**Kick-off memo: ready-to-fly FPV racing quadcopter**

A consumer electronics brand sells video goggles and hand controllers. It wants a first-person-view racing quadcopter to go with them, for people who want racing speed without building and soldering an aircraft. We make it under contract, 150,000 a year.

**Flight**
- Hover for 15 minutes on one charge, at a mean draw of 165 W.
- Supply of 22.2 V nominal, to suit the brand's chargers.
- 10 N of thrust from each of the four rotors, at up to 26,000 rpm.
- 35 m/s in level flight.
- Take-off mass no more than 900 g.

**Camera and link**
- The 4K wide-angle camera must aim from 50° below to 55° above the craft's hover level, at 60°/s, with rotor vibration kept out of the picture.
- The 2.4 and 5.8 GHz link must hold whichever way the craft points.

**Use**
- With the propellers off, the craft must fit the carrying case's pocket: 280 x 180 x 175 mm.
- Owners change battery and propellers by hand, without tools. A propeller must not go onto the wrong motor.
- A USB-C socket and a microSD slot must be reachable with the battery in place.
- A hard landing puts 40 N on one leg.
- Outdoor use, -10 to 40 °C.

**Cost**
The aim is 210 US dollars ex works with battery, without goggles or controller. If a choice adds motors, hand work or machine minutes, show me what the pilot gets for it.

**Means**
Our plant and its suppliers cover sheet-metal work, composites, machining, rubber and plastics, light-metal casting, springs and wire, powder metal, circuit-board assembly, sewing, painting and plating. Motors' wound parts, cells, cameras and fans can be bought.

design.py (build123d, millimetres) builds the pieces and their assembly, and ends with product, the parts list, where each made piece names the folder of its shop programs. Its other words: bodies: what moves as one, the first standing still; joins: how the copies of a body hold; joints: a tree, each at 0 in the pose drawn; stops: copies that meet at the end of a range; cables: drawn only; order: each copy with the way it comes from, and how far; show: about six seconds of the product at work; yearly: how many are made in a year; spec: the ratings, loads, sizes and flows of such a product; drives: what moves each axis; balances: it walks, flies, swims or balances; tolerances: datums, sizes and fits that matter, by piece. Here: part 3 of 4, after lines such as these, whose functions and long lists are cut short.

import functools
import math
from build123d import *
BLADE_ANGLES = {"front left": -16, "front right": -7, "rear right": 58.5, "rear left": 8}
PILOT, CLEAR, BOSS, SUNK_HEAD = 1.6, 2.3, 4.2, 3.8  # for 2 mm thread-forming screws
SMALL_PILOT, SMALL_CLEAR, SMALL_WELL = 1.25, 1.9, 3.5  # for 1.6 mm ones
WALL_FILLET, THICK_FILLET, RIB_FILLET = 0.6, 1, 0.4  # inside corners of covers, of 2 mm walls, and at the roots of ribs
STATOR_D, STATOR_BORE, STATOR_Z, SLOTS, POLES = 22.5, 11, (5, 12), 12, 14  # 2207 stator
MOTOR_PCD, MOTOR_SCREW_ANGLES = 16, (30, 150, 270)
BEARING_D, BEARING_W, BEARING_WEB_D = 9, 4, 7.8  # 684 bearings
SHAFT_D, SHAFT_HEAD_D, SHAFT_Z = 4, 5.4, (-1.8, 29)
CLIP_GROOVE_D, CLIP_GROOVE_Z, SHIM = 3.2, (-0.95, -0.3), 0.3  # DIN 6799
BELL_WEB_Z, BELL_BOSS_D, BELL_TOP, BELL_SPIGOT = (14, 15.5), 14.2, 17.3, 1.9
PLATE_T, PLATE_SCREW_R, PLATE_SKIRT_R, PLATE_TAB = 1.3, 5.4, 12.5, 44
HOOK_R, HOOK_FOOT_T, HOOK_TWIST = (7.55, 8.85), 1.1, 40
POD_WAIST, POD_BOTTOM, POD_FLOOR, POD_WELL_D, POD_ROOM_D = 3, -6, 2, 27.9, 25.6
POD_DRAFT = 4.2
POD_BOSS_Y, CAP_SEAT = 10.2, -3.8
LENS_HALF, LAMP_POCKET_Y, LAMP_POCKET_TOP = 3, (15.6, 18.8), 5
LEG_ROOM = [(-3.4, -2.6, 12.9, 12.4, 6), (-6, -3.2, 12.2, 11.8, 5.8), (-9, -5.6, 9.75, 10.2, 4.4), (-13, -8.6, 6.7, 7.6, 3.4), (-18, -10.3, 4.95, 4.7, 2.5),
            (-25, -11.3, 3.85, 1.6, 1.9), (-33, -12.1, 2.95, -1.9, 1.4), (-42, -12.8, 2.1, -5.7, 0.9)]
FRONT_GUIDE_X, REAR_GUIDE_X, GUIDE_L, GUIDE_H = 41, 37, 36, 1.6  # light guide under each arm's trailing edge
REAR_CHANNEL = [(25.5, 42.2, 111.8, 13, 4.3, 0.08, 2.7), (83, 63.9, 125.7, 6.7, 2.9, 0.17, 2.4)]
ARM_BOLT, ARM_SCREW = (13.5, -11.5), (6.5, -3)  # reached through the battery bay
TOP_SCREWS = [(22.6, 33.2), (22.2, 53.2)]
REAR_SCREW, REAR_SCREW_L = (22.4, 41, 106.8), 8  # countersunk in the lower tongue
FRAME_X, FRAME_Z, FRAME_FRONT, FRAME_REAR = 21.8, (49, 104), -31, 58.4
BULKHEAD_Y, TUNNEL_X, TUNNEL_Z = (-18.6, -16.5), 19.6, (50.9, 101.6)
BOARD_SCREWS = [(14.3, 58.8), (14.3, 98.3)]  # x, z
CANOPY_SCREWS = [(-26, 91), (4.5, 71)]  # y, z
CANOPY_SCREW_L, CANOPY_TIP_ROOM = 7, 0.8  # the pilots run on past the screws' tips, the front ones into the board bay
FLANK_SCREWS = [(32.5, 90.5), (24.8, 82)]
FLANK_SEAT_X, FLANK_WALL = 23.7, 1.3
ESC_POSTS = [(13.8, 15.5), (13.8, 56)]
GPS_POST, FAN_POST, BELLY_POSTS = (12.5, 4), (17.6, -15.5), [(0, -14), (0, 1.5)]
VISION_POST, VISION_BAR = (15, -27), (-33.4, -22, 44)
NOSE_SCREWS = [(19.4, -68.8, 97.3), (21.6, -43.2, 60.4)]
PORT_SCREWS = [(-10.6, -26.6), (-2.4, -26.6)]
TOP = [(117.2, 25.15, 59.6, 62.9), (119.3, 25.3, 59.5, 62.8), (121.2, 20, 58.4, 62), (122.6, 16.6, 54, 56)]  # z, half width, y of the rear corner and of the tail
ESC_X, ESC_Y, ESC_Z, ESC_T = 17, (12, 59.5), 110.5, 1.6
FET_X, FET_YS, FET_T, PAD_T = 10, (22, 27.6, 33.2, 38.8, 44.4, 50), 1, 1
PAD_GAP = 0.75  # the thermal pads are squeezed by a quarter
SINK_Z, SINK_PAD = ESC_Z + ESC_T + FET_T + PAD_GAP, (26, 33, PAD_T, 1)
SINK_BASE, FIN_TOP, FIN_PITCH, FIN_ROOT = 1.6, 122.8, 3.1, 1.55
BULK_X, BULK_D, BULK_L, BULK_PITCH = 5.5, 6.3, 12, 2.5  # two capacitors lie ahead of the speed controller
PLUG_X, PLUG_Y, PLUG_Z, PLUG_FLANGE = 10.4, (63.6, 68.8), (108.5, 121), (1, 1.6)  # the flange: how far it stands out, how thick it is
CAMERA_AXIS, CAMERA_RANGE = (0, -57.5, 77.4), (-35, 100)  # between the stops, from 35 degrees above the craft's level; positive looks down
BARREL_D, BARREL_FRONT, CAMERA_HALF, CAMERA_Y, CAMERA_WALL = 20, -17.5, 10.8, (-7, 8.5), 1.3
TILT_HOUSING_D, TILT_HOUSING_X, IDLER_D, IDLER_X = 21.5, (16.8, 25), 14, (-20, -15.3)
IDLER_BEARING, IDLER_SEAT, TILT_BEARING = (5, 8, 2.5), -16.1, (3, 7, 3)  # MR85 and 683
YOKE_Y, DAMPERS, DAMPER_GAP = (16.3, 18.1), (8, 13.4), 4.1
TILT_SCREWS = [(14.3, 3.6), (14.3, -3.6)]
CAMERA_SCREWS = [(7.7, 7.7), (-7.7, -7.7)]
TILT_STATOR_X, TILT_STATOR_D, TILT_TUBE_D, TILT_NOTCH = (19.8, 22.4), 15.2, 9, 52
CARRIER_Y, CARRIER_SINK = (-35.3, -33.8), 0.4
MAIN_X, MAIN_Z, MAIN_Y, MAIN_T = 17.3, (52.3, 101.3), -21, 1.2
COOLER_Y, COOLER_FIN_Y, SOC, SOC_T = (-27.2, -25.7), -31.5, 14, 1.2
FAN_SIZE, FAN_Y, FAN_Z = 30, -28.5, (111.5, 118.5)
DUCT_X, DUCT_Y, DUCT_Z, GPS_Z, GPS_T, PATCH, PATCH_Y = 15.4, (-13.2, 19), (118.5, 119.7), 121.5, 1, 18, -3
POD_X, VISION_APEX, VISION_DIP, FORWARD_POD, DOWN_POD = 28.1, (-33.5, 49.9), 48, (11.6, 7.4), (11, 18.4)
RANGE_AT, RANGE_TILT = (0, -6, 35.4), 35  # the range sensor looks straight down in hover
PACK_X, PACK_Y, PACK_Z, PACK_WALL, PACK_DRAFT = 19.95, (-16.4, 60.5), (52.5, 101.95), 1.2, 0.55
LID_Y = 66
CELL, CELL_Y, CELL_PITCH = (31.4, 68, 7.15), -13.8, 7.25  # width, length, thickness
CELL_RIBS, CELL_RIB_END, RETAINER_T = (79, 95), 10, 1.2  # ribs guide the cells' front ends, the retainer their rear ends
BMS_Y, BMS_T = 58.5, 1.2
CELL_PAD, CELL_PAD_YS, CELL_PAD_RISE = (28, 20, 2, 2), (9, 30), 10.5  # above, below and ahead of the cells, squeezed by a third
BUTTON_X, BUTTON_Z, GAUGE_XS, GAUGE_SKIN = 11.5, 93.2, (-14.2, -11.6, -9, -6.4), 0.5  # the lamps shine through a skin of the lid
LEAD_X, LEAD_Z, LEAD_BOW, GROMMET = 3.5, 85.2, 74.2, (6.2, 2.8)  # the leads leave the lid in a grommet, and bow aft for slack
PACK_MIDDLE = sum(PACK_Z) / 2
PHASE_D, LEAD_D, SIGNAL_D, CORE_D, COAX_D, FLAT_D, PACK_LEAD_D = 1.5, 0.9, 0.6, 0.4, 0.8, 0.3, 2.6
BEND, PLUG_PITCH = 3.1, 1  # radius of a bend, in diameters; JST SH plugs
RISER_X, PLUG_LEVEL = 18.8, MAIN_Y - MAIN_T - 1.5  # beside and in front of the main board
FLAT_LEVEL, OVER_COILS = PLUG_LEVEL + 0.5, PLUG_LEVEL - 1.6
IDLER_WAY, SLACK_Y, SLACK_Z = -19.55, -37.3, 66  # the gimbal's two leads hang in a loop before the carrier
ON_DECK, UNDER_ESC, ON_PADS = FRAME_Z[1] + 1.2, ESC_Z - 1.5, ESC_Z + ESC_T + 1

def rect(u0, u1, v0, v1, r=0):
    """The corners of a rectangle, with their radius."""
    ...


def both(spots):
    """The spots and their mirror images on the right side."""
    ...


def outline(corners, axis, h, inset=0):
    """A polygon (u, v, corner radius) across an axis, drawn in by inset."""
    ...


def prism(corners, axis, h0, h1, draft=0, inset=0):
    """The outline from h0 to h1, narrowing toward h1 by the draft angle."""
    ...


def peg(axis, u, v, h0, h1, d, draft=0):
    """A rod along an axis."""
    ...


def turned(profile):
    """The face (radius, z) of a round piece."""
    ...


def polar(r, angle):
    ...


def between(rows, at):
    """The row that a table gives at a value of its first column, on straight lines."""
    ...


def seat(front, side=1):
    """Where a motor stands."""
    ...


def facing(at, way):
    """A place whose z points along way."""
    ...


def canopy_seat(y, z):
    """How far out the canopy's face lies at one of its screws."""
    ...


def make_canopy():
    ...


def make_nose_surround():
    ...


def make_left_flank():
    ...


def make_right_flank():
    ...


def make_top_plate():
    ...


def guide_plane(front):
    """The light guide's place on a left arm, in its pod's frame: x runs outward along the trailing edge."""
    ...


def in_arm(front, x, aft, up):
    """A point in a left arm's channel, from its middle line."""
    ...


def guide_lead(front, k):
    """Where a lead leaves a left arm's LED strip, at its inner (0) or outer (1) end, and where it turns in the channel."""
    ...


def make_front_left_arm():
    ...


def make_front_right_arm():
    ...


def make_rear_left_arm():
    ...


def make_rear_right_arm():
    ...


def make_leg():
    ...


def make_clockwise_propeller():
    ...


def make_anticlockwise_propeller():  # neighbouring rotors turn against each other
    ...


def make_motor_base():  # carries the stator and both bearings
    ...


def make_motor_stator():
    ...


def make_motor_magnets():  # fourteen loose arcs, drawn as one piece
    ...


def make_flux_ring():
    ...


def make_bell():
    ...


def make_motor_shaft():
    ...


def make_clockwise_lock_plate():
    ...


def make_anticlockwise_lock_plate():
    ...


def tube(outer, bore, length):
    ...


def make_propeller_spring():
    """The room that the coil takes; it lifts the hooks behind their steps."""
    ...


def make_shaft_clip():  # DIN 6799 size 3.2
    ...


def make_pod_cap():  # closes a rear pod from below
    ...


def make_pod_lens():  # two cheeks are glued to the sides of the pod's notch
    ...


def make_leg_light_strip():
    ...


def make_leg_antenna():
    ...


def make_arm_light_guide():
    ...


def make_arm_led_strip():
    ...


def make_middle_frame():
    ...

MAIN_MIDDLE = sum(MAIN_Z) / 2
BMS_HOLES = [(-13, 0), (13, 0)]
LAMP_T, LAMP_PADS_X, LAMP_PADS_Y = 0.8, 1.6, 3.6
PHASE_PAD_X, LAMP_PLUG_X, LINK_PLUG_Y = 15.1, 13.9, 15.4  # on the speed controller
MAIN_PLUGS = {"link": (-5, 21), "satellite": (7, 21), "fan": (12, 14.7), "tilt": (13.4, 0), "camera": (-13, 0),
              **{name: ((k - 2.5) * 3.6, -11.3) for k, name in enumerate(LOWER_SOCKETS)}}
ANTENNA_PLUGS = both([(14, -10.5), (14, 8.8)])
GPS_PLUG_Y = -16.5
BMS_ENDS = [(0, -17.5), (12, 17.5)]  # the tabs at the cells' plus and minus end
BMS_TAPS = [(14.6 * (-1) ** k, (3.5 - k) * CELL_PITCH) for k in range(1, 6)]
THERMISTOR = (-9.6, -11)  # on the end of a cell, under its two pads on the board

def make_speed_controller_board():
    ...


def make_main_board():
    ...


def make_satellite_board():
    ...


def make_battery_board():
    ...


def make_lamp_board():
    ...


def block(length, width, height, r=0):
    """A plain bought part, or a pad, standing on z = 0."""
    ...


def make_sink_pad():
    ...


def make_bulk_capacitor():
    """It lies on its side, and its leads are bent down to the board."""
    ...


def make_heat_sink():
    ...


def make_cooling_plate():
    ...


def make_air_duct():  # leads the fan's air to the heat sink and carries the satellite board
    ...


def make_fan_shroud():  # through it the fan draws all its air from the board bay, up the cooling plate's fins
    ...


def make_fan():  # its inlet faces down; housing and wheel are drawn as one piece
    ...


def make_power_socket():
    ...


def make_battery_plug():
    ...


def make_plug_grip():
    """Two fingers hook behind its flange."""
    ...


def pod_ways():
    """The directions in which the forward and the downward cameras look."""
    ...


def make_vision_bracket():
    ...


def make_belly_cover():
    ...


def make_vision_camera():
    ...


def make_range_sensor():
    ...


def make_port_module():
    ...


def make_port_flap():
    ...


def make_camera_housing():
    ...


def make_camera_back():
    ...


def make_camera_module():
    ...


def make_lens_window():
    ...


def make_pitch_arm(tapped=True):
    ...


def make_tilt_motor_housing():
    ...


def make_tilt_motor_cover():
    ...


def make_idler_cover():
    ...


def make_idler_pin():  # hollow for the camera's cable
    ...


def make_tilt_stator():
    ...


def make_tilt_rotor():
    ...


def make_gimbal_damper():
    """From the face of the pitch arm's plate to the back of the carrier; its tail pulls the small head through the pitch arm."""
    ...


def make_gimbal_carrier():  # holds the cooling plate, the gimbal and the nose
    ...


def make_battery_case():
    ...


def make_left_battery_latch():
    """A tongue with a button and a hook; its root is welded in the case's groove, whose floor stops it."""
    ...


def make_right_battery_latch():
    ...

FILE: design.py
def make_cell_retainer():  # caps the cells' ends and bears on the lid's lip, which keeps the cells off the board
    front, half, side = CELL_Y + CELL[1], 2.5 * CELL_PITCH + CELL[2] / 2, PACK_X - PACK_WALL - 0.15
    back, low, high = front + RETAINER_T, *CELL_RIBS
    with BuildPart() as retainer:
        add(prism(rect(-side, side, PACK_MIDDLE - half, PACK_MIDDLE + half, 2), "Y", front, back, 1))
        for way in (1, -1):
            add(prism(rect(way * (side - 1.2), way * (side - 0.05), PACK_MIDDLE - half + 3, PACK_MIDDLE + half - 3), "Y", back, PACK_Y[1] - 1.2, 1))
            add(prism(rect(way * (CELL[0] / 2 + 0.05), way * (CELL[0] / 2 + 1.25), low + 2, high - 2), "Y", front, front - 4, 1))
        for (u, v), d in [*((spot, 5) for spot in (*BMS_ENDS, THERMISTOR)), *((spot, 2) for spot in BMS_TAPS)]:
            add(peg("Y", u, PACK_MIDDLE - v, front - 1, back + 1, d), mode=Mode.SUBTRACT)
    return retainer.part


def grommet_shape():
    return rect(-GROMMET[0], GROMMET[0], LEAD_Z - GROMMET[1], LEAD_Z + GROMMET[1], 2.5)


def make_lead_grommet():  # bonded to the three leads; its flange takes their pull to the inside of the lid
    inside = LID_Y - 1.4
    with BuildPart() as grommet:
        add([prism(grommet_shape(), "Y", inside, LID_Y + 0.8, 1), prism(grommet_shape(), "Y", inside, inside - 1.6, 1, -1.2)])
        add([peg("Y", x, LEAD_Z, inside - 2, LID_Y + 2, d) for x, d in ((-LEAD_X, PACK_LEAD_D), (0, LEAD_D), (LEAD_X, PACK_LEAD_D))], mode=Mode.SUBTRACT)
    return grommet.part


def lid_room():
    """The inside of the lid, less the board's two bosses."""
    with BuildPart() as room:
        add(prism(rect(-PACK_X, PACK_X, *PACK_Z, 4), "Y", PACK_Y[1] - 2, LID_Y - 1.4, 1, PACK_WALL + 1.2))
        add([peg("Y", u, PACK_MIDDLE + v, LID_Y - 1, BMS_Y + BMS_T, 3.6, 1) for u, v in BMS_HOLES], mode=Mode.SUBTRACT)
        fillet(room.edges().group_by(Axis.Y)[-1], THICK_FILLET)
    return room.part


def gauge_windows():
    return [peg("Y", u, BUTTON_Z, LID_Y - 2, LID_Y - GAUGE_SKIN, 1.5, 3) for u in GAUGE_XS]


def make_battery_lid():
    rear, shape = PACK_Y[1], rect(-PACK_X, PACK_X, *PACK_Z, 4)
    with BuildPart() as lid:
        loft([outline(shape, "Y", y, inset) for y, inset in ((rear, 0), (LID_Y - 2.4, 0.1), (LID_Y - 0.8, 0.8), (LID_Y, 2.4))], ruled=True)
        add(prism(shape, "Y", rear, rear - 1.2, inset=PACK_WALL + 0.08))
        add(lid_room(), mode=Mode.SUBTRACT)
        for u, v in BMS_HOLES:
            add(peg("Y", u, PACK_MIDDLE + v, BMS_Y, LID_Y - 1.4, SMALL_PILOT), mode=Mode.SUBTRACT)
        add([peg("Y", BUTTON_X, BUTTON_Z, 60, 70, 7.2), prism(grommet_shape(), "Y", LID_Y - 2, LID_Y + 1, 1, -0.02), *gauge_windows()], mode=Mode.SUBTRACT)
    return lid.part


def make_battery_button():  # its skirt stands on the board, and gives 0.6 to press the switch
    deep = BMS_Y + BMS_T - LID_Y + 1.4
    with BuildPart() as button:
        revolve(turned([(0, deep + 2.2), (1.5, deep + 2.2), (1.6, -0.8), (3.7, -0.8), (3.9, deep), (4.7, deep), (4.6, 0), (3.45, 0), (3.4, 1.5), (0, 1.7)]),
                Axis.Z)
    return button.part


def make_battery_foot():
    low = PACK_Z[0]
    with BuildPart() as foot:
        add(prism([(51, low + 0.09, 0), (53.5, low - 4, 1.5), (57, low - 3.8, 3), (LID_Y + 1.4, low + 0.3, 2), (LID_Y + 1, low + 6.5, 0.5),
                   (LID_Y, low + 6.5, 0), (LID_Y, low + 2.4, 0), (LID_Y - 0.8, low + 0.8, 0),
                   (LID_Y - 2.4, low + 0.1, 0), (PACK_Y[1], low, 0)], "X", 4 - PACK_X, PACK_X - 4))
    return foot.part


def make_cell_pad():
    return block(*CELL_PAD)


# ================================================================ standard parts

def screw(d, length, head, height, socket=0, point=False):
    """A screw about the middle of its bearing face; socket: across the flats of a hexagon, else a cross recess."""
    tip = [(0, -length), (0.1 * d, -length), (d / 2, 0.8 * d - length)] if point else [(0, -length), (0.38 * d, -length), (d / 2, 0.12 * d - length)]
    crown = [(head / 2, height * 0.9), (head * 0.46, height)] if height == d else [(head / 2, height * 0.5), (head * 0.33, height)]
    with BuildPart() as piece:
        revolve(turned([*tip, (d / 2, 0), (head / 2, 0), *crown, (0, height)]), Axis.Z)
        with BuildSketch(Plane.XY.offset(height)):
            if socket:
                RegularPolygon(socket / 2, 6, major_radius=False)
            else:
                Rectangle(head * 0.55, d * 0.22)
                Rectangle(d * 0.22, head * 0.55)
        extrude(amount=-height * 0.55, mode=Mode.SUBTRACT)
    return piece.part


def make_canopy_screw(length=CANOPY_SCREW_L):
    """Countersunk, about the middle of its head's face."""
    with BuildPart() as piece:
        revolve(turned([(0, -length), (0.2, -length), (1, 1.6 - length), (1, 1 - SUNK_HEAD / 2), (SUNK_HEAD / 2, 0), (SUNK_HEAD / 2, 0.15), (0, 0.15)]), Axis.Z)
        with BuildSketch(Plane.XY.offset(0.15)):
            RegularPolygon(0.75, 6, major_radius=False)
        extrude(amount=-0.9, mode=Mode.SUBTRACT)
    return piece.part


def make_arm_insert():  # M3 brass insert
    with BuildPart() as insert:
        Cylinder(2, 4, align=(Align.CENTER, Align.CENTER, Align.MAX))
        Hole(1.5)
    return insert.part


def tapping_screw(d, length):
    return screw(d, length, 1.9 * d, 0.83 * d, point=True)


# ================================================================ places

UP, DOWN, AHEAD, AFT, LEFT, RIGHT = (0, 0, 1), (0, 0, -1), (0, -1, 0), (0, 1, 0), (1, 0, 0), (-1, 0, 0)
ROTORS = list(BLADE_ANGLES)
SEATS = [seat(name.startswith("front"), 1 if name.endswith("left") else -1) for name in ROTORS]
SPINS = [place * Rot(0, 0, BLADE_ANGLES[name]) for name, place in zip(ROTORS, SEATS)]
GIMBAL = Pos(CAMERA_AXIS)
RANGE = Pos(RANGE_AT) * Rot(RANGE_TILT, 0, 0)
ESC = Pos(0, 0, ESC_Z)
MAIN = Pos(0, MAIN_Y, MAIN_MIDDLE) * Rot(90, 0, 0)
BMS = Pos(0, BMS_Y, PACK_MIDDLE) * Rot(-90, 0, 0)
LAMP = Pos(0, LAMP_POCKET_Y[0], LAMP_POCKET_TOP) * Rot(-90 - POD_DRAFT, 0, 0) * Pos(0, 4.9, 0)
FETS = both([(FET_X, y) for y in FET_YS])
CELL_ZS = [PACK_MIDDLE + (k - 2.5) * CELL_PITCH for k in range(6)]
CELL_PADS = [*(Pos(0, y, PACK_MIDDLE) * Rot(angle, 0, 0) * Pos(0, 0, 2.5 * CELL_PITCH + CELL[2] / 2) for angle in (0, 180) for y in CELL_PAD_YS),
             *(Pos(0, CELL_Y, PACK_MIDDLE + rise) * Rot(90, 0, 0) for rise in (CELL_PAD_RISE, -CELL_PAD_RISE))]
LATCHES = [Pos(side * PACK_X, PACK_Y[1]) * Rot(0, 0, -side * PACK_DRAFT) * Pos(-side * PACK_X, -PACK_Y[1]) for side in (1, -1)]


def guide_place(front, side):
    plane = Plane(seat(front) * guide_plane(front).location)
    if side > 0:
        return plane.location
    other = lambda v: Vector(-v.X, v.Y, v.Z)
    return Plane(other(plane.origin + plane.x_dir * GUIDE_L), x_dir=-other(plane.x_dir), z_dir=other(plane.z_dir)).location


GUIDES = [guide_place(name.startswith("front"), 1 if name.endswith("left") else -1) for name in ROTORS]


def rear_antenna_place(side):
    """On the floor of a rear arm's channel."""
    ends = [Vector(side * x, y, z - thick + 0.12) for x, y, z, _, thick, *_ in (between(REAR_CHANNEL, at) for at in (50, 70))]
    along, across = (ends[1] - ends[0]).normalized(), Vector(0, 1, between(REAR_CHANNEL, 60)[5])
    return Plane((ends[0] + ends[1]) / 2, x_dir=along, z_dir=along.cross(across) * side).location


def vision_places():
    return [facing(Vector(side * POD_X, *VISION_APEX) + way * length, way) for side in (1, -1) for way, (_, length) in zip(pod_ways(), (FORWARD_POD, DOWN_POD))]


if __name__ == "__main__":
    base, stator, magnet_ring, flux_ring = make_motor_base(), make_motor_stator(), make_motor_magnets(), make_flux_ring()
    bell, shaft, clip, spring = make_bell(), make_motor_shaft(), make_shaft_clip(), make_propeller_spring()
    inner_ring, outer_ring, shim = tube(5.6, SHAFT_D, BEARING_W), tube(BEARING_D, 5.7, BEARING_W), tube(5.5, SHAFT_D + 0.05, SHIM)
    right_plate, left_plate = make_clockwise_lock_plate(), make_anticlockwise_lock_plate()
    right_propeller, left_propeller = make_clockwise_propeller(), make_anticlockwise_propeller()
    leg, strip, leg_antenna, cap = make_leg(), make_leg_light_strip(), make_leg_antenna(), make_pod_cap()
    lens, lamp, guide, rear_antenna = make_pod_lens(), make_lamp_board(), make_arm_light_guide(), block(24, 2.6, 0.4)
    damper, vision_camera, fet, cell = make_gimbal_damper(), make_vision_camera(), block(6, 5, FET_T), block(*CELL, 1)
    cell_pad, arm_strip, capacitor = make_cell_pad(), make_arm_led_strip(), make_bulk_capacitor()
    motor_screw, plate_screw, nose_screw = screw(2, 5, 4, 1.6), screw(1.6, 4, 3.2, 1.3), screw(2, 10, 3.8, 2, 1.5)
    arm_bolt, insert, canopy_screw, rear_arm_screw = screw(3, 6, 5.7, 1.65, 2), make_arm_insert(), make_canopy_screw(), make_canopy_screw(REAR_SCREW_L)
    screw_2x6, screw_2x10, screw_2x18 = (tapping_screw(2, length) for length in (6, 10, 18))
    short_screw, long_screw = (tapping_screw(1.6, length) for length in (4.5, 8))
    turn_over, along_x, bearing_zs = Rot(180, 0, 0), GIMBAL * Rot(0, 90, 0), (0, STATOR_Z[1] - BEARING_W)
    assembly = Compound(children=[
        Location() * make_middle_frame(),  # Middle frame-1
        Location() * make_left_flank(),  # Left flank-1
        Location() * make_right_flank(),  # Right flank-1
        Location() * make_canopy(),  # Canopy-1
        Location() * make_nose_surround(),  # Nose surround-1
        Location() * make_top_plate(),  # Top plate-1
        SEATS[0] * make_front_left_arm(),  # Front left arm-1
        SEATS[1] * make_front_right_arm(),  # Front right arm-1
        SEATS[2] * make_rear_right_arm(),  # Rear right arm-1
        SEATS[3] * make_rear_left_arm(),  # Rear left arm-1
        *[place * leg for place in SEATS[:2]],  # Leg
        *[place * strip for place in SEATS[:2]],  # Leg light strip
        *[place * leg_antenna for place in SEATS[:2]],  # Leg antenna
        *[place * cap for place in SEATS[2:]],  # Pod cap
        *[rear_antenna_place(side) * rear_antenna for side in (-1, 1)],  # Rear antenna
        *[place * lens for place in SEATS],  # Pod lens
        *[place * LAMP * lamp for place in SEATS],  # Lamp board
        *[place * arm_strip for place in GUIDES],  # Arm LED strip
        *[place * guide for place in GUIDES[:2]],  # Front light guide
        *[place * guide for place in GUIDES[2:]],  # Rear light guide
        *[place * base for place in SEATS],  # Motor base
        *[place * stator for place in SEATS],  # Motor stator
        *[place * Pos(0, 0, z) * outer_ring for place in SEATS for z in bearing_zs],  # Motor bearing outer ring
        *[place * Pos(0, 0, z) * inner_ring for place in SPINS for z in bearing_zs],  # Motor bearing inner ring
        *[place * bell for place in SPINS],  # Bell
        *[place * flux_ring for place in SPINS],  # Flux ring
        *[place * magnet_ring for place in SPINS],  # Motor magnets
        *[place * shaft for place in SPINS],  # Motor shaft
        *[place * Pos(0, 0, -SHIM) * shim for place in SPINS],  # Shaft shim
        *[place * Pos(0, 0, -SHIM - 0.62) * clip for place in SPINS],  # Shaft clip
        *[place * right_plate for place in SPINS[::2]],  # Clockwise lock plate
        *[place * left_plate for place in SPINS[1::2]],  # Anticlockwise lock plate
        *[place * Pos(x, 0, BELL_TOP + PLATE_T) * plate_screw for place in SPINS for x in (PLATE_SCREW_R, -PLATE_SCREW_R)],  # Lock plate screw, thread lock
        *[place * Pos(0, 0, BELL_TOP) * spring for place in SPINS],  # Propeller spring
        *[place * right_propeller for place in SPINS[::2]],  # Clockwise propeller
        *[place * left_propeller for place in SPINS[1::2]],  # Anticlockwise propeller
        *[place * Pos(*polar(MOTOR_PCD / 2, angle), -POD_FLOOR) * turn_over * motor_screw for place in SEATS for angle in MOTOR_SCREW_ANGLES],  # Motor screw, thread lock
        *[place * Pos(0, POD_BOSS_Y, POD_BOTTOM - 1.3) * turn_over * screw_2x6 for place in SEATS[:2]],  # Leg screw
        *[place * Pos(0, POD_BOSS_Y, CAP_SEAT - 1.1) * turn_over * short_screw for place in SEATS[2:]],  # Cap screw
        *[Pos(x, y, FRAME_Z[0]) * insert for x, y in both([ARM_BOLT])],  # Arm insert
        *[Pos(x, y, TUNNEL_Z[0]) * arm_bolt for x, y in both([ARM_BOLT])],  # Arm bolt, thread lock
        *[Pos(x, y, TUNNEL_Z[0]) * screw_2x6 for x, y in both([ARM_SCREW])],  # Arm screw
        *[Pos(spot) * rear_arm_screw for spot in both([REAR_SCREW])],  # Rear arm screw
        *[Pos(x, y, TOP[0][0] + 1) * long_screw for x, y in both(TOP_SCREWS)],  # Top screw
        *[facing((side * (FLANK_SEAT_X + 1), y, z), (side, 0, 0)) * short_screw for side in (1, -1) for y, z in FLANK_SCREWS],  # Flank screw
        *[facing((side * canopy_seat(y, z), y, z), (side, 0, 0)) * canopy_screw for side in (1, -1) for y, z in CANOPY_SCREWS],  # Canopy screw
        *[facing(spot, AHEAD) * nose_screw for spot in both(NOSE_SCREWS)],  # Nose screw
        ESC * make_speed_controller_board(),  # Speed controller board-1
        *[ESC * Pos(x, y, ESC_T) * fet for x, y in FETS],  # Half bridge
        ESC * Pos(0, 0, ESC_T) * make_power_socket(),  # Power socket-1
        *[ESC * Pos(x, ESC_Y[0], ESC_T) * capacitor for x in (BULK_X, -BULK_X)],  # Bulk capacitor
        Pos(0, sum(FET_YS) / len(FET_YS), SINK_Z - PAD_GAP) * make_sink_pad(),  # Sink pad-1
        Location() * make_heat_sink(),  # Heat sink-1
        *[Pos(x, y, SINK_Z + SINK_BASE) * screw_2x10 for x, y in both(ESC_POSTS)],  # Sink screw
        MAIN * make_main_board(),  # Main board-1
        MAIN * Pos(0, 0, MAIN_T) * block(SOC, SOC, SOC_T),  # Processor-1
        MAIN * Pos(0, 0, MAIN_T + SOC_T) * block(SOC, SOC, PAD_T, 1),  # Processor pad-1
        Location() * make_cooling_plate(),  # Cooling plate-1
        Location() * make_gimbal_carrier(),  # Gimbal carrier-1
        *[facing((x, CARRIER_Y[0] + CARRIER_SINK, z), AHEAD) * screw_2x18 for x, z in both(BOARD_SCREWS)],  # Carrier screw
        Location() * make_air_duct(),  # Air duct-1
        Pos(0, 0, GPS_Z) * make_satellite_board(),  # Satellite board-1
        Pos(0, PATCH_Y, GPS_Z + GPS_T) * block(PATCH, PATCH, 4, 2),  # Patch antenna-1
        *[Pos(x, y, GPS_Z + GPS_T) * long_screw for x, y in both([GPS_POST])],  # Satellite screw
        Location() * make_fan_shroud(),  # Fan shroud-1
        Pos(0, FAN_Y, FAN_Z[0]) * make_fan(),  # Fan-1
        *[Pos(x, y, FAN_Z[0] + 1.2) * screw_2x6 for x, y in both([FAN_POST])],  # Fan screw
        Location() * make_vision_bracket(),  # Vision bracket-1
        *[Pos(x, y, VISION_BAR[2]) * turn_over * screw_2x6 for x, y in both([VISION_POST])],  # Vision screw
        Location() * make_belly_cover(),  # Belly cover-1
        *[place * vision_camera for place in vision_places()],  # Vision camera
        RANGE * make_range_sensor(),  # Range sensor-1
        *[Pos(x, y, FRAME_Z[0] - 7.3) * turn_over * screw_2x6 for x, y in BELLY_POSTS],  # Belly screw
        Pos(0, 0, TUNNEL_Z[0]) * make_port_module(),  # Port module-1
        *[Pos(x, y, FRAME_Z[0]) * turn_over * plate_screw for x, y in PORT_SCREWS],  # Port screw, thread lock
        Location() * make_port_flap(),  # Port flap-1
        *[GIMBAL * facing((x, YOKE_Y[0], z), AFT) * damper for x, z in both([DAMPERS, (DAMPERS[0], -DAMPERS[1])])],  # Gimbal damper
        GIMBAL * make_pitch_arm(),  # Pitch arm-1
        GIMBAL * make_tilt_motor_housing(),  # Tilt motor housing-1
        along_x * Pos(0, 0, TILT_HOUSING_X[1] - 0.5) * make_tilt_motor_cover(),  # Tilt motor cover-1
        *[GIMBAL * facing((TILT_HOUSING_X[0] + 1.8, y, z), LEFT) * motor_screw for y, z in TILT_SCREWS],  # Tilt motor screw, thread lock
        along_x * make_tilt_stator(),  # Tilt stator-1
        along_x * make_tilt_rotor(),  # Tilt rotor-1
        along_x * Pos(0, 0, TILT_HOUSING_X[1] - 5.1) * tube(7, 4.4, 3),  # Tilt bearing outer ring-1
        along_x * Pos(0, 0, TILT_HOUSING_X[1] - 5.1) * tube(4.3, 3, 3),  # Tilt bearing inner ring-1
        along_x * Pos(0, 0, IDLER_SEAT - IDLER_BEARING[2]) * tube(IDLER_BEARING[1], 6.2, IDLER_BEARING[2]),  # Idler bearing outer ring-1
        along_x * Pos(0, 0, IDLER_SEAT - IDLER_BEARING[2]) * tube(6.1, IDLER_BEARING[0], IDLER_BEARING[2]),  # Idler bearing inner ring-1
        along_x * Pos(0, 0, IDLER_SEAT - IDLER_BEARING[2]) * make_idler_pin(),  # Idler pin-1
        GIMBAL * make_idler_cover(),  # Idler cover-1
        GIMBAL * make_camera_housing(),  # Camera housing-1
        GIMBAL * make_camera_module(),  # Camera module-1
        GIMBAL * make_lens_window(),  # Lens window-1
        GIMBAL * make_camera_back(),  # Camera back-1
        *[GIMBAL * facing((x, CAMERA_Y[1] + 1.3, z), AFT) * short_screw for x, z in CAMERA_SCREWS],  # Camera screw
        Location() * make_battery_case(),  # Battery case-1
        LATCHES[0] * make_left_battery_latch(),  # Left battery latch-1
        LATCHES[1] * make_right_battery_latch(),  # Right battery latch-1
        *[Pos(0, CELL_Y + CELL[1] / 2, z - CELL[2] / 2) * cell for z in CELL_ZS],  # Cell
        *[place * cell_pad for place in CELL_PADS],  # Cell pad
        Location() * make_cell_retainer(),  # Cell retainer-1
        facing((THERMISTOR[0], CELL_Y + CELL[1], PACK_MIDDLE - THERMISTOR[1]), AFT) * block(3, 3, 1, 1.4),  # Cell thermistor-1
        BMS * make_battery_board(),  # Battery board-1
        *[facing((x, BMS_Y, PACK_MIDDLE + z), AHEAD) * short_screw for x, z in BMS_HOLES],  # Battery board screw
        Location() * make_battery_lid(),  # Battery lid-1
        facing((BUTTON_X, LID_Y - 1.4, BUTTON_Z), AFT) * make_battery_button(),  # Battery button-1
        Location() * make_lead_grommet(),  # Lead grommet-1
        Location() * make_battery_foot(),  # Battery foot-1
        ESC * Pos(0, 0, ESC_T) * make_battery_plug(),  # Battery plug-1
        Location() * make_plug_grip(),  # Plug grip-1
    ])


# ================================================================ product

def made(name, material, finish, folder=None):
    return {name: {"folder": folder or name.lower().replace(" ", "_"), "material": material, "finish": finish}}


def bought(name, what, finish=None, **more):
    return {name: {"bought": what, **({"finish": finish} if finish else {}), **more}}


def way(place, local):
    """A direction of a place's own frame, in the craft's."""
    return [round(v, 4) for v in (place * Pos(local)).position - place.position]


def spot(place, local):
    return [round(v, 2) for v in (place * Pos(local)).position]


def put(copies, direction=None, travel=20, **more):
    step = {"put": [copies] if isinstance(copies, str) else copies, **more}
    return {**step, "from": list(direction), "travel": travel} if direction else step


def some(name, *numbers):
    return [f"{name}-{n}" for n in numbers]


SHELL, DARK, BLACK, SMOKE = "#d3d6db plastic", "#7c8086 plastic", "#1b1b1d plastic", "#b4b8bd plastic"  # the smoked canopy lets light through
pieces = {
    **made("Middle frame", "PA6-GF30", DARK), **made("Left flank", "PC-ABS", SHELL), **made("Right flank", "PC-ABS", SHELL),
    **made("Canopy", "PC", SMOKE), **made("Nose surround", "PC-ABS", SHELL), **made("Top plate", "PC-ABS", SHELL),
    **made("Front left arm", "PA6-GF30", SHELL), **made("Front right arm", "PA6-GF30", SHELL), **made("Rear left arm", "PA6-GF30", SHELL),
    **made("Rear right arm", "PA6-GF30", SHELL),
    **made("Leg", "PC", SHELL), **made("Pod cap", "PC", SHELL), **made("Leg light strip", "PC", "#ff8080 plastic"), **made("Pod lens", "PC", "#dfe1e5 plastic"),
    **made("Front light guide", "PC", "#f2a6a6 plastic", "arm_light_guide"), **made("Rear light guide", "PC", "#dfe1e5 plastic", "arm_light_guide"),
    **made("Lamp board", "FR4", BLACK),
    **made("Motor base", "aluminium A380", "aluminium"), **made("Bell", "aluminium A380", "aluminium"), **made("Flux ring", "mild steel S235", "zinc steel"),
    **made("Motor shaft", "stainless steel 420", "stainless steel"), **made("Propeller spring", "stainless steel 304", "stainless steel"),
    **made("Clockwise lock plate", "PA6-GF30", BLACK), **made("Anticlockwise lock plate", "PA6-GF30", BLACK),
    **made("Clockwise propeller", "PC", "#2a2a2b plastic"), **made("Anticlockwise propeller", "PC", "#2a2a2b plastic"),
    **made("Speed controller board", "FR4", BLACK), **made("Main board", "FR4", BLACK), **made("Satellite board", "FR4", BLACK),
    **made("Battery board", "FR4", BLACK),
    **made("Heat sink", "aluminium A380", "#7e8084 paint"), **made("Cooling plate", "aluminium A380", "aluminium"),
    **made("Air duct", "PC-ABS", DARK), **made("Fan shroud", "PC-ABS", DARK),
    **made("Gimbal carrier", "PA6-GF30", DARK), **made("Gimbal damper", "silicone", "grey rubber"),
    **made("Vision bracket", "PC-ABS", BLACK), **made("Belly cover", "PC-ABS", BLACK), **made("Port flap", "TPE", SHELL),
    **made("Pitch arm", "aluminium A380", "black paint"), **made("Tilt motor housing", "aluminium A380", "aluminium"),
    **made("Tilt motor cover", "ABS", "#77787b plastic"),
    **made("Idler pin", "stainless steel 303", "stainless steel"), **made("Idler cover", "ABS", BLACK),
    **made("Camera housing", "ABS", BLACK), **made("Camera back", "ABS", BLACK),
    **made("Battery case", "PC-ABS V0", "#b4b8be plastic"), **made("Battery lid", "PC-ABS V0", "#b4b8be plastic"),
    **made("Left battery latch", "PC-ABS V0", "#b4b8be plastic"), **made("Right battery latch", "PC-ABS V0", "#b4b8be plastic"),
    **made("Cell retainer", "PC-ABS V0", BLACK), **made("Battery button", "silicone", "grey rubber"), **made("Lead grommet", "TPE", "grey rubber"),
    **made("Battery foot", "rubber EPDM", "#b4b8be rubber"), **made("Cell pad", "foam", "black foam"), **made("Plug grip", "PC-ABS V0", SHELL),
    **bought("Motor stator", "frameless brushless motor 2207, 1750 rpm/V, 22.2 V 25 A peak, sensorless, 12 slots, 14 poles",
             "copper", material="steel", grams=16),
    **bought("Motor magnets", "frameless brushless motor 2207, 1750 rpm/V, 22.2 V 25 A peak, sensorless, 12 slots, 14 poles",
             "nickel", material="steel", grams=4.5),
    **bought("Motor bearing outer ring", "BEARING 684"), **bought("Motor bearing inner ring", "BEARING 684"),
    **bought("Shaft shim", "shim washer 4 x 5.5 x 0.3", "brass", material="brass", grams=0.03), **bought("Shaft clip", "DIN6799 3.2"),
    **bought("Tilt stator", "frameless gimbal motor 1503 with Hall angle sensors (encoder), 5 V 0.5 A", "copper", material="steel", grams=2),
    **bought("Tilt rotor", "frameless gimbal motor 1503 with Hall angle sensors (encoder), 5 V 0.5 A", "blackened steel", material="steel", grams=3.5),
    **bought("Tilt bearing outer ring", "BEARING 683"), **bought("Tilt bearing inner ring", "BEARING 683"),
    **bought("Idler bearing outer ring", "ball bearing MR85ZZ 5 x 8 x 2.5", "steel", material="steel", grams=0.25),
    **bought("Idler bearing inner ring", "ball bearing MR85ZZ 5 x 8 x 2.5", "steel", material="steel", grams=0.1),
    **bought("Camera module", "4K camera module, 1/2.3 inch sensor, 150 degree f/2.8 lens, with inertial sensor and micro-coaxial lead, 1 W",
             "#2b2d31 plastic", material="glass", grams=9),
    **bought("Lens window", "coated glass disc 17.3 x 0.7", "clear", material="glass", grams=0.4),
    **bought("Vision camera", "global shutter vision camera module 8.7 x 5, 0.15 W", "#3a3c40 plastic", material="glass", grams=0.8),
    **bought("Range sensor", "infrared time-of-flight range sensor module with landing LED, 3.3 V 0.5 W", "#9a9ea4 plastic", material="PC", grams=1.5),

    **bought("Port module", "USB-C and microSD socket module", "nickel", material="steel", grams=1.5,
             threads=[{"male": False, "d": 1.6, "pitch": 0.35, "from": [x, y, 0], "to": [x, y, 3.3]} for x, y in PORT_SCREWS]),
    **bought("Fan", "centrifugal blower fan 30 x 30 x 7, 5 V 0.8 W", "#3c3d40 plastic", material="PBT-GF30", grams=6.5),
    **bought("Patch antenna", "ceramic GNSS patch antenna 18 x 18 x 4", "#8a8078 plastic", material="ceramic", grams=6),
    **bought("Leg antenna", "2.4 and 5.8 GHz dipole antenna with LED strip, 5 V 0.1 W", BLACK, material="FR4", grams=0.5),
    **bought("Arm LED strip", "flexible addressable LED strip 36 x 1.6 x 0.5, 5 V 0.1 W", "#dfe1e5 plastic", material="FR4", grams=0.06),
    **bought("Rear antenna", "2.4 and 5.8 GHz adhesive dipole antenna", BLACK, material="FR4", grams=0.2),
    **bought("Half bridge", "MOSFET half bridge CSD88584Q5DC, 40 V 50 A, 5 x 6", BLACK, material="plastic", grams=0.1),
    **bought("Processor", "video and radio processor with its memory, clock, supplies and radios in one package, BGA 14 x 14, 6 W", BLACK, material="plastic", grams=0.6),
    **bought("Sink pad", "thermal pad 26 x 33 x 1, 5 W/mK", "#9fb4cc rubber", material="silicone", grams=2.6),
    **bought("Processor pad", "thermal pad 14 x 14 x 1, 5 W/mK", "#9fb4cc rubber", material="silicone", grams=0.6),
    **bought("Bulk capacitor", "polymer capacitor 220 uF 35 V, 6.3 x 12", "aluminium", material="aluminium", grams=0.6),
    **bought("Cell thermistor", "NTC thermistor 10k on two leads", BLACK, material="plastic", grams=0.05),
    **bought("Power socket", "battery connector 60 A, 120 A peak, keyed, with a data contact", BLACK, material="PA6", grams=2),
    **bought("Battery plug", "battery connector 60 A, 120 A peak, keyed, with a data contact", BLACK, material="PA6", grams=3),
    **bought("Cell", "lithium polymer pouch cell 3.7 V 2.0 Ah, 7.4 Wh", "aluminium", material="aluminium", grams=42),
    **bought("Motor screw, thread lock", "ISO7045 M2x5"), **bought("Tilt motor screw, thread lock", "ISO7045 M2x5"),
    **bought("Lock plate screw, thread lock", "ISO7045 M1.6x4"), **bought("Port screw, thread lock", "ISO7045 M1.6x4"),
    **bought("Arm insert", "INSERT M3x4"), **bought("Arm bolt, thread lock", "ISO7380 M3x6"),
    **bought("Nose screw", "socket head thread-forming screw 2 x 10", "stainless steel", material="steel", grams=0.35,
             threads=[{"male": True, "d": 2, "pitch": -0.8, "from": [0, 0, 0], "to": [0, 0, -10]}]),
}
for name, length in (("Canopy screw", 7), ("Rear arm screw", REAR_SCREW_L)):
    pieces.update(bought(name, f"countersunk socket thread-forming screw 2 x {length}", "stainless steel", material="steel", grams=0.2,
                         threads=[{"male": True, "d": 2, "pitch": -0.8, "from": [0, 0, -0.9], "to": [0, 0, -length]}]))
for size, names in {"2x6": ("Leg screw", "Arm screw", "Fan screw", "Belly screw", "Vision screw"), "2x10": ("Sink screw",), "2x18": ("Carrier screw",),
                    "1.6x4.5": ("Cap screw", "Flank screw", "Camera screw", "Battery board screw"), "1.6x8": ("Top screw", "Satellite screw")}.items():
    for name in names:
        pieces.update(bought(name, f"TAPPING {size}"))

TOP_RPM = 26000
THRUST, LANDING = 10, 40  # newtons: one rotor at top speed, and a hard landing on one leg
ARMS = [f"{name.capitalize()} arm-1" for name in ROTORS]
bodies, joins, joints, drives, arm_steps, propeller_steps = {"frame": []}, [], [], [], [], []
for n, (name, place, spin, arm_name) in enumerate(zip(ROTORS, SEATS, SPINS, ARMS), 1):
    hand, half, front = "Clockwise" if n % 2 else "Anticlockwise", (n + 1) // 2, n < 3
    of = lambda piece: f"{piece}-{n}"
    plate, propeller, plate_screws = f"{hand} lock plate-{half}", f"{hand} propeller-{half}", some("Lock plate screw, thread lock", 2 * n - 1, 2 * n)
    inner, outer = (some(f"Motor bearing {ring} ring", 2 * n - 1, 2 * n) for ring in ("inner", "outer"))
    guide_name = f"Front light guide-{n}" if front else f"Rear light guide-{n - 2}"
    up, down = way(place, (0, 0, 1)), way(place, (0, 0, -1))
    bodies[f"{name} rotor"] = [*map(of, ("Bell", "Flux ring", "Motor magnets", "Motor shaft", "Shaft shim", "Shaft clip", "Propeller spring")),
                               *inner, plate, propeller, *plate_screws]
    joints.append({"name": f"{name} rotor", "type": "hinge", "on": "frame", "moves": f"{name} rotor", "at": spot(place, (0, 0, 6)), "axis": up})
    drives.append({"joint": f"{name} rotor", "by": [of("Motor stator"), of("Motor magnets")],
                   "rated": 0.06, "peak": 0.135, "speed": 6 * TOP_RPM, "brake": False})
    joins += [[of("Flux ring"), of("Bell"), "press"],  # with retaining compound
              [of("Motor shaft"), of("Bell"), "press"], *([ring, of("Motor base"), "press"] for ring in outer), [of("Propeller spring"), plate, "press"],
              [of("Motor magnets"), of("Flux ring"), "glue"], [of("Motor stator"), of("Motor base"), "glue"],
              *([copy, arm_name, "glue"] for copy in (of("Pod lens"), of("Lamp board"), of("Arm LED strip"), guide_name)),
              *([ring, of("Motor shaft"), "press"] for ring in inner),  # a push fit by hand; the shaft's clip keeps it in
              [propeller, plate, "snap"]]  # a twist lock: pushed down, turned, and lifted behind three steps by the spring
    steps = [put(arm_name), put(f"@{name} motor", up, 30), put(some("Motor screw, thread lock", 3 * n - 2, 3 * n - 1, 3 * n), down, 15),
             put(of("Lamp board"), down), put(of("Pod lens"), way(place, (0, 1, 0))),
             *(put(copy, way(GUIDES[n - 1], DOWN)) for copy in (of("Arm LED strip"), guide_name))]
    arm_steps += [  # each finished bell is balanced to G2.5 with putty in its rim, and each propeller at its hub; the putty isn't drawn
        {"group": f"{name} bell", "steps": [put(of("Bell")), put(of("Flux ring"), down, 12),
                                            put(of("Motor magnets"), down, 12), put(of("Motor shaft"), up, 25)]},
        # A sleeve through the empty lower seat backs the upper bearing's inner ring, and guides the shaft. The lower bearing follows under a flat
        # punch on both its rings, with the shaft's head on an anvil and the base's flange in a collet: no force passes through the balls.
        {"group": f"{name} motor", "steps": [put(of("Motor base")), put([inner[1], outer[1]], up, 8), put(of("Motor stator"), up, 12),
                                             put(f"@{name} bell", up, 20), put([inner[0], outer[0]], down, 8),
                                             put(of("Shaft shim"), down, 5), put(of("Shaft clip"), way(spin, (-1, 0, 0)), 15),
                                             put(plate, up), put(plate_screws, up), put(of("Propeller spring"), up)]}]
    if front:
        joins += [[of("Leg light strip"), of("Leg"), "glue"], [of("Leg antenna"), of("Leg"), "glue"]]
        joins.append([of("Arm insert"), arm_name, "press"])  # knurled and pressed in hot, drawn at the hole's size
        arm_steps.append({"group": f"{name} leg", "steps": [put(of("Leg")), put(of("Leg light strip"), way(place, (0, -1, 0))),
                                                            put(of("Leg antenna"), up, 45)]})
        steps += [put(of("Arm insert"), (0, 0, 1), 6), put(f"@{name} leg", down), put(of("Leg screw"), down, 40)]
    else:
        joins.append([f"Rear antenna-{n - 2}", arm_name, "glue"])
        steps += [put(f"Rear antenna-{n - 2}", way(rear_antenna_place(1 if n == 4 else -1), (-1, 0, 0.01)), 70),
                  put(f"Pod cap-{n - 2}", down), put(f"Cap screw-{n - 2}", down)]
    arm_steps.append({"group": f"{name} arm", "steps": steps})
    twist = {"at": spot(place, (0, 0, 0)), "axis": up, "angle": -HOOK_TWIST if n % 2 else HOOK_TWIST}
    propeller_steps.append(put(propeller, up, 20, turn=twist))

CELLS, FOUR, LATCH_COPIES = some("Cell", *range(1, 7)), (1, 2, 3, 4), ("Left battery latch-1", "Right battery latch-1")
bodies["camera"] = ["Camera housing-1", "Camera module-1", "Lens window-1", "Camera back-1", *some("Camera screw", 1, 2), "Tilt rotor-1",
                    "Tilt bearing inner ring-1", "Idler bearing inner ring-1", "Idler pin-1"]
joints.append({"name": "camera tilt", "type": "hinge", "on": "frame", "moves": "camera", "at": list(CAMERA_AXIS),
               "axis": [1, 0, 0], "range": list(CAMERA_RANGE)})
drives.append({"joint": "camera tilt", "by": ["Tilt stator-1", "Tilt rotor-1"], "rated": 0.005, "peak": 0.005, "speed": 60, "brake": False})
joins += [
    *([f"Half bridge-{k}", "Speed controller board-1", "solder"] for k in range(1, 13)), ["Power socket-1", "Speed controller board-1", "solder"],
    ["Processor-1", "Main board-1", "solder"], ["Patch antenna-1", "Satellite board-1", "solder"],
    *([f"Bulk capacitor-{k}", "Speed controller board-1", "solder"] for k in (1, 2)),  # and steadied with the phase wires' glue
    ["Sink pad-1", "Heat sink-1", "glue"], ["Processor pad-1", "Cooling plate-1", "glue"],  # both pads are only tacky, and are squeezed in place
    *([f"Vision camera-{k}", "Vision bracket-1", "glue"] for k in FOUR), ["Range sensor-1", "Belly cover-1", "glue"],
    ["Port flap-1", "Port module-1", "press"],  # a fingernail pulls it out, until its strap's barb meets the carrier's eye
    *([f"Gimbal damper-{k}", other, "snap"] for k in FOUR
      for other in ("Pitch arm-1", "Gimbal carrier-1")),  # the gimbal floats on them
    ["Tilt stator-1", "Tilt motor housing-1", "glue"], ["Tilt motor cover-1", "Tilt motor housing-1", "glue"],
    ["Tilt bearing outer ring-1", "Tilt motor housing-1", "press"],
    ["Tilt rotor-1", "Camera housing-1", "glue"], ["Idler bearing outer ring-1", "Pitch arm-1", "press"],
    ["Idler pin-1", "Camera housing-1", "glue"], ["Idler cover-1", "Pitch arm-1", "glue"], ["Camera module-1", "Camera housing-1", "glue"],
    ["Lens window-1", "Camera housing-1", "glue"],
    *([a, b, "glue"] for a, b in zip(CELLS, CELLS[1:])), *([f"Cell pad-{k}", f"Cell-{n}", "glue"] for k, n in enumerate((6, 6, 1, 1, 5, 2), 1)),
    ["Cell retainer-1", "Cell-3", "glue"], ["Cell thermistor-1", "Cell-5", "glue"], ["Lead grommet-1", "Battery lid-1", "glue"],
    *([copy, "Battery case-1", "weld"] for copy in ("Battery lid-1", *LATCH_COPIES)),  # ultrasonic; the ridges that melt aren't drawn
    *([copy, "Middle frame-1", "snap"] for copy in LATCH_COPIES),  # their buttons free the battery, and it slides out aft once its plug is pulled
    ["Battery foot-1", "Battery lid-1", "glue"], ["Plug grip-1", "Battery plug-1", "glue"]]

order = [
    put("Middle frame-1"), *arm_steps,
    put("@front left arm", LEFT, 40), put("@front right arm", RIGHT, 40), put(some("Arm bolt, thread lock", 1, 2), UP, 70),
    put(some("Arm screw", 1, 2), UP, 70),
    {"group": "main board", "steps": [put("Main board-1"), put("Processor-1", AHEAD)]}, put("@main board", AHEAD),
    put("Port module-1", AHEAD), put(some("Port screw, thread lock", 1, 2), DOWN),
    {"group": "vision module", "steps": [put("Vision bracket-1"), *(put(f"Vision camera-{k}", way(place, (0, 0, 1)), 8)
                                                                    for k, place in enumerate(vision_places(), 1))]},
    put("@vision module", DOWN), put(some("Vision screw", 1, 2), DOWN),
    {"group": "belly", "steps": [put("Belly cover-1"), put("Range sensor-1", UP)]}, put("@belly", DOWN), put(some("Belly screw", 1, 2), DOWN),
    put("@rear left arm", UP, 30), put("@rear right arm", UP, 30), put(some("Rear arm screw", 1, 2), UP, 25),
    {"group": "speed controller", "steps": [put("Speed controller board-1"), put(some("Half bridge", *range(1, 13)), UP), put("Power socket-1", UP),
                                            put(some("Bulk capacitor", 1, 2), UP)]}, put("@speed controller", UP),
    {"group": "heat sink", "steps": [put("Heat sink-1"), put("Sink pad-1", DOWN)]}, put("@heat sink", UP), put(some("Sink screw", *FOUR), UP),
    put("Left flank-1", LEFT), put("Right flank-1", RIGHT), put(some("Flank screw", 1, 2), LEFT), put(some("Flank screw", 3, 4), RIGHT),
    put("Top plate-1", UP), put(some("Top screw", *FOUR), UP),
    put("Fan shroud-1", UP), put("Fan-1", UP), put(some("Fan screw", 1, 2), UP), put("Air duct-1", UP),
    {"group": "satellite module", "steps": [put("Satellite board-1"), put("Patch antenna-1", UP)]},
    put("@satellite module", UP), put(some("Satellite screw", 1, 2), UP),
    # The main board's face is still open: every lead but the gimbal's two is plugged in now.
    {"group": "cooling plate", "steps": [put("Cooling plate-1"), put("Processor pad-1", AFT)]}, put("@cooling plate", AHEAD),
    {"group": "carrier", "steps": [put("Gimbal carrier-1"), put(some("Gimbal damper", *FOUR), AHEAD)]},
    put("@carrier", AHEAD), put(some("Carrier screw", *FOUR), AHEAD, 60),
    {"group": "camera", "steps": [put("Camera housing-1"), put("Camera module-1", AFT, 30), put("Lens window-1", AHEAD), put("Camera back-1", AFT),
                                  put(some("Camera screw", 1, 2), AFT), put("Tilt rotor-1", LEFT)]},
    {"group": "tilt motor", "steps": [put("Tilt motor housing-1"), put(["Tilt bearing outer ring-1", "Tilt bearing inner ring-1"], RIGHT),
                                      put("Tilt stator-1", RIGHT), put("Tilt motor cover-1", LEFT)]},
    {"group": "gimbal", "steps": [put("Pitch arm-1"), put("@camera", AHEAD, 40),
                                  put("@tilt motor", LEFT), put(some("Tilt motor screw, thread lock", 1, 2), LEFT),
                                  put(["Idler bearing outer ring-1", "Idler bearing inner ring-1"], RIGHT),
                                  put("Idler pin-1", RIGHT), put("Idler cover-1", RIGHT)]},
    put("Canopy-1", UP, 85), put(some("Canopy screw", 1, 2), LEFT), put(some("Canopy screw", 3, 4), RIGHT),
    put("Nose surround-1", AHEAD, 45), put(some("Nose screw", *FOUR), AHEAD, 30),
    # The gimbal's slack leads are pressed straight on through the carrier's windows; then the dampers' tails are pulled from the front.
    put("@gimbal", AHEAD, 50), put("Port flap-1", AHEAD),
    {"group": "cells", "steps": [put(CELLS[0]), *(put(copy, UP) for copy in CELLS[1:]), put(some("Cell pad", 1, 2), UP), put(some("Cell pad", 3, 4), DOWN),
                                 put(some("Cell pad", 5, 6), AHEAD), put("Cell retainer-1", AFT), put("Cell thermistor-1", AFT)]},
    {"group": "battery lid", "steps": [put("Battery lid-1"), put("Battery button-1", AHEAD), put("Lead grommet-1", AHEAD), put("Battery board-1", AHEAD),
                                       put(some("Battery board screw", 1, 2), AHEAD)]},
    {"group": "battery", "steps": [put("Battery case-1"), put(LATCH_COPIES[0], LEFT), put(LATCH_COPIES[1], RIGHT), put("@cells", AFT, 80),
                                   put("@battery lid", AFT), put("Battery foot-1", (0, 0.6, -0.8))]},
    put("@battery", AFT, 90),
    {"group": "plug", "steps": [put("Battery plug-1"), put("Plug grip-1", AFT)]}, put("@plug", AFT), *propeller_steps]


# ================================================================ cables

def cable(d, colour, *corners, start="frame"):
    """Straight runs between rounded corners; the first point may lie on another body."""
    corners = [Vector(p) for p in corners]
    ways = [(b - a).normalized() for a, b in zip(corners, corners[1:])]
    stations = [(corners[0], ways[0])]
    for p, before, after in zip(corners[1:], ways, ways[1:]):
        run = BEND * d * math.tan(math.radians(before.get_angle(after)) / 2)
        stations += [(p - before * run, before), (p + after * run, after)]
    stations.append((corners[-1], ways[-1]))
    return {"d": d, "finish": f"{colour} rubber", "through": [["frame" if k else start, [round(v, 3) for v in p], [round(v, 4) for v in along]]
                                                              for k, (p, along) in enumerate(stations)]}


def cores(*corners, start=CORE_D, end=CORE_D, across=LEFT, colours=("red", "black")):
    """Diameter, colour and corners of a lead's cores, which lie side by side and are spread to the pitch of their terminals."""
    corners = [Vector(p) for p in corners]
    ways = [(b - a).normalized() for a, b in zip(corners, corners[1:])]
    side, offsets = ways[0].cross(Vector(across)).cross(ways[0]).normalized(), [Vector(across) * start]
    for before, after in zip(ways, ways[1:]):
        mitre = (before + after).normalized()
        offsets.append((side - before * (side.dot(mitre) / before.dot(mitre))) * CORE_D)
        side -= mitre * 2 * side.dot(mitre)
    return [(CORE_D, colour, *(p + offset * (k - (len(colours) - 1) / 2) for p, offset in zip(corners, [*offsets, side * end])))
            for k, colour in enumerate(colours)]


def at_plug(name, left, up, level=PLUG_LEVEL):
    """A point near one of the main board's plugs."""
    x, z = MAIN_PLUGS[name]
    return x + left, level, MAIN_MIDDLE + z + up


def arm_cables():
    """Diameter, colour and corners of all that runs through the two left arms."""
    fore, aft = (lambda *p, front=front: spot(seat(front), p) for front in (True, False))
    for k, colour in enumerate(("red", "yellow", "black")):  # phase wires
        y, x, out = -20.4 - 1.6 * k, 9.4 - 1.6 * k, 18.6 + 3.5 * k
        yield (PHASE_D, colour, fore(*polar(10.5, 170 + 10 * k), 4.3), fore(-12.9 - 0.15 * k, 3.6 - 1.5 * k, 0.2 + 0.3 * k), (RISER_X, y, 57.5),
               (RISER_X, y, ON_DECK), (x, y, ON_DECK), (x, out, ON_DECK), (21.7, out, ON_DECK), (21.7, out + 3.5, ON_PADS),
               (PHASE_PAD_X, FET_YS[k] + 1 - 1.4 * k, ON_PADS))
        pad = FET_YS[3 + k]
        yield (PHASE_D, colour, aft(*polar(10.5, 205 - 12 * k), 4.3), aft(-11.7 - 0.6 * k, -6 + 2.3 * k, 0.7 - 0.3 * k),
               (22, pad - 0.6 * (k == 2), ON_PADS), (PHASE_PAD_X, pad, ON_PADS))
    lamp, mouth = spot(LAMP, (0, LAMP_PADS_Y, 0)), LAMP_PLUG_X + 2.4  # lamp leads
    three = functools.partial(cores, colours=("red", "white", "black"))
    yield from three(fore(*lamp), fore(-2.5, 12.4, -3.8), fore(-3.5, 8.5, -4), fore(-8, 3.5, -4.1),
                     in_arm(True, 90, 1.8, -1.3), *guide_lead(True, 1)[::-1], start=LAMP_PADS_X)
    yield from three(aft(*lamp), aft(-2.5, 12.4, -3.4), aft(-3.6, 8.5, -3.3), aft(-8.4, 3, -4.3), in_arm(False, 78, 3.5, -1.2),
                     *guide_lead(False, 1)[::-1], start=LAMP_PADS_X)
    yield from three(*guide_lead(True, 0), in_arm(True, 31, -2, -3.5), (RISER_X, -25.2, 54.6), (RISER_X, -25.2, ON_DECK), (4.5, -25.2, ON_DECK),
                     (4.5, -10, ON_DECK), (4.5, -4, UNDER_ESC), (9, 9.3, UNDER_ESC),
                     (19.4, 12.5, UNDER_ESC), (19.4, FET_YS[0], UNDER_ESC), (mouth, FET_YS[0], UNDER_ESC), end=PLUG_PITCH)
    yield from three(*guide_lead(False, 0), (27, 48.8, 110.2), (20, 48.8, UNDER_ESC), (mouth, FET_YS[-1], UNDER_ESC), end=PLUG_PITCH)
    yield from cores(fore(*lamp), fore(2.6, 12.4, -3.8), fore(5, 2, -5), fore(0, -7, -14), fore(0, -9, LEG_ROOM[4][0]), start=2 * LAMP_PADS_X)
    (x, low), _, (_, high), _ = ((x, MAIN_MIDDLE + z) for x, z in ANTENNA_PLUGS)  # antenna cables
    yield (COAX_D, "black", fore(0, -11, LEG_ROOM[4][0]), fore(-2, -7, -11), fore(-8.5, 1, -4.5), in_arm(True, 90, -0.2, -1.6), in_arm(True, 45, -8, -2),
           (18.4, -26.4, 57.6), (17.7, -24.4, 62), (17.7, PLUG_LEVEL, low), (x + 1.2, PLUG_LEVEL, low))
    yield (COAX_D, "black", spot(rear_antenna_place(1), (-11.5, 0, 0.8)), (25, 44.5, 108.7), (15, 44.5, 105.6),
           (3, 44.5, ON_DECK), (3, -26.8, ON_DECK), (17.5, -26.8, ON_DECK), (17.6, -23.3, 99), (17.8, -23.3, high), (x + 1.2, -23.3, high))


def flat_cable(name, x, *corners):
    """From these corners up through the frame's floor at x, over the converters, to a press-on socket of the main board."""
    last = Vector(corners[-1])
    return cable(FLAT_D, "orange", *corners, (x, last.Y, last.Z), (x, -24.2, last.Z), (x, -24.2, 51.5), (x, -24.6, 54.8),
                 at_plug(name, 0, -4.5, OVER_COILS), at_plug(name, 0, 0, FLAT_LEVEL))


def vision_cables(side):
    """Flat cables from one side's two cameras."""
    apex, (ahead, below) = Vector(side * POD_X, *VISION_APEX), pod_ways()
    for k, start in enumerate((apex + ahead * (FORWARD_POD[1] - 5) + below * 3.4, apex + below * (DOWN_POD[1] - 5))):
        turn = apex + below * (3.4 + k) - Vector(side * 1.6, 0, 0) - ahead * 0.5
        yield flat_cable(f"{'left' if side > 0 else 'right'} {('forward', 'downward')[k]}", side * (2.4 - 1.2 * k) - 8, start, turn)


# Supply rails
#   22.2 V, 30 A lasting, 70 A at full thrust, 100 A for a moment: six cells, their tabs, the battery board's two 60 A fuses, shunts and
#     cut-off (three switches each way) on four copper layers of 105 um, two 14 AWG leads with slack to pull the plug, the speed controller with its two bulk capacitors;
#     0.7 A goes on to the main board by the link.
#   5 V, 3 A: LMR33630 on the main board, for the tilt motor, the fan and the lamps (by the link).
#   3.3 V, 3 A: TPS563200 on the main board, for processor, flight controller, sensors, cameras and the drives' logic.
# Drives and sensors
#   Four rotors: an STSPIN32F0A, three 50 A half bridges and a shunt each (limit 25 A, trip 33 A), three 20 AWG wires, sensorless; DShot by the link.
#     No brakes and no stop button: the battery's button or a lost command stops them.
# four antennas, coax to the processor's radios; a serial line from the processor to the flight controller.
#   Battery state: a third lead and contact, on by the link to the flight controller, which also measures the pack's voltage.
#   Camera tilt: STSPIN233, with the two Hall sensors on one lead. Camera: a micro-coaxial lead, which twists in the idler pin.
#   Fan: low-side switch on the main board.
#   Lamps: supply and data from each drive's plug under the speed controller to its arm's strip and its pod's lamp; supply on to the leg's strip.
#   Satellite receiver and compass, vision cameras, range sensor, ports: a lead or flat cable each to its own socket on the main board.
# The link is drawn as one cable, a flat cable at its thickness, and the small plugs are left off
cables = [cable(d, colour, *((side * x, y, z) for x, y, z in corners)) for d, colour, *corners in arm_cables() for side in (1, -1)]
cables += [*vision_cables(1), *vision_cables(-1)]
for x, d, colour in ((LEAD_X, PACK_LEAD_D, "red"), (0, LEAD_D, "white"), (-LEAD_X, PACK_LEAD_D, "black")):  # the battery's leads
    under = PLUG_Y[0] + 1.8
    cables.append(cable(d, colour, (x, BMS_Y + BMS_T, LEAD_Z), (x, LEAD_BOW, LEAD_Z), (x, LEAD_BOW, 98), (x, under, 106), (x, under, ESC_Z + ESC_T)))
for (u, v), d, colour, clear in [*((spot, PACK_LEAD_D, colour, 0) for spot, colour in zip(BMS_ENDS, ("red", "black"))), *((spot, LEAD_D, "grey", 0) for spot in BMS_TAPS),
                                 *(((THERMISTOR[0] + u, THERMISTOR[1]), CORE_D, "white", 1) for u in (-0.9, 0.9))]:  # end tabs, balance taps, thermistor
    cables.append(cable(d, colour, (u, CELL_Y + CELL[1] + clear, PACK_MIDDLE - v), (u, BMS_Y, PACK_MIDDLE - v)))
for k, colour in ((-1, "red"), (0, "white"), (1, "black")):  # tilt motor and satellite board: supply, signals and return
    notch = [GIMBAL.position + Vector(TILT_STATOR_X[1] + 0.5, r, 0.65 * k).rotate(Axis.X, TILT_NOTCH) for r in (7, 13)]
    loop, beside = SLACK_Y - 0.7 * k, 0.7 * k - 28
    cables += [cable(SIGNAL_D, colour, *notch, (22, loop, 83 + k), (22, loop, SLACK_Z), (14.4, loop, SLACK_Z),
                     at_plug("tilt", 1, k, loop), at_plug("tilt", 0, k, MAIN_Y - MAIN_T - 4.3)),
               cable(SIGNAL_D, colour, (k, GPS_PLUG_Y - 2.4, GPS_Z + GPS_T + 1.5), (k, k - 23, 123.6), (16.4, k - 23, 121), (16.4, beside, 114),
                     (16.4, beside, 107.6), at_plug("satellite", k, 9.6, beside - 1.5), at_plug("satellite", k, 5.3, beside - 1.5),
                     at_plug("satellite", k, 5.3), at_plug("satellite", k, 2.4))]
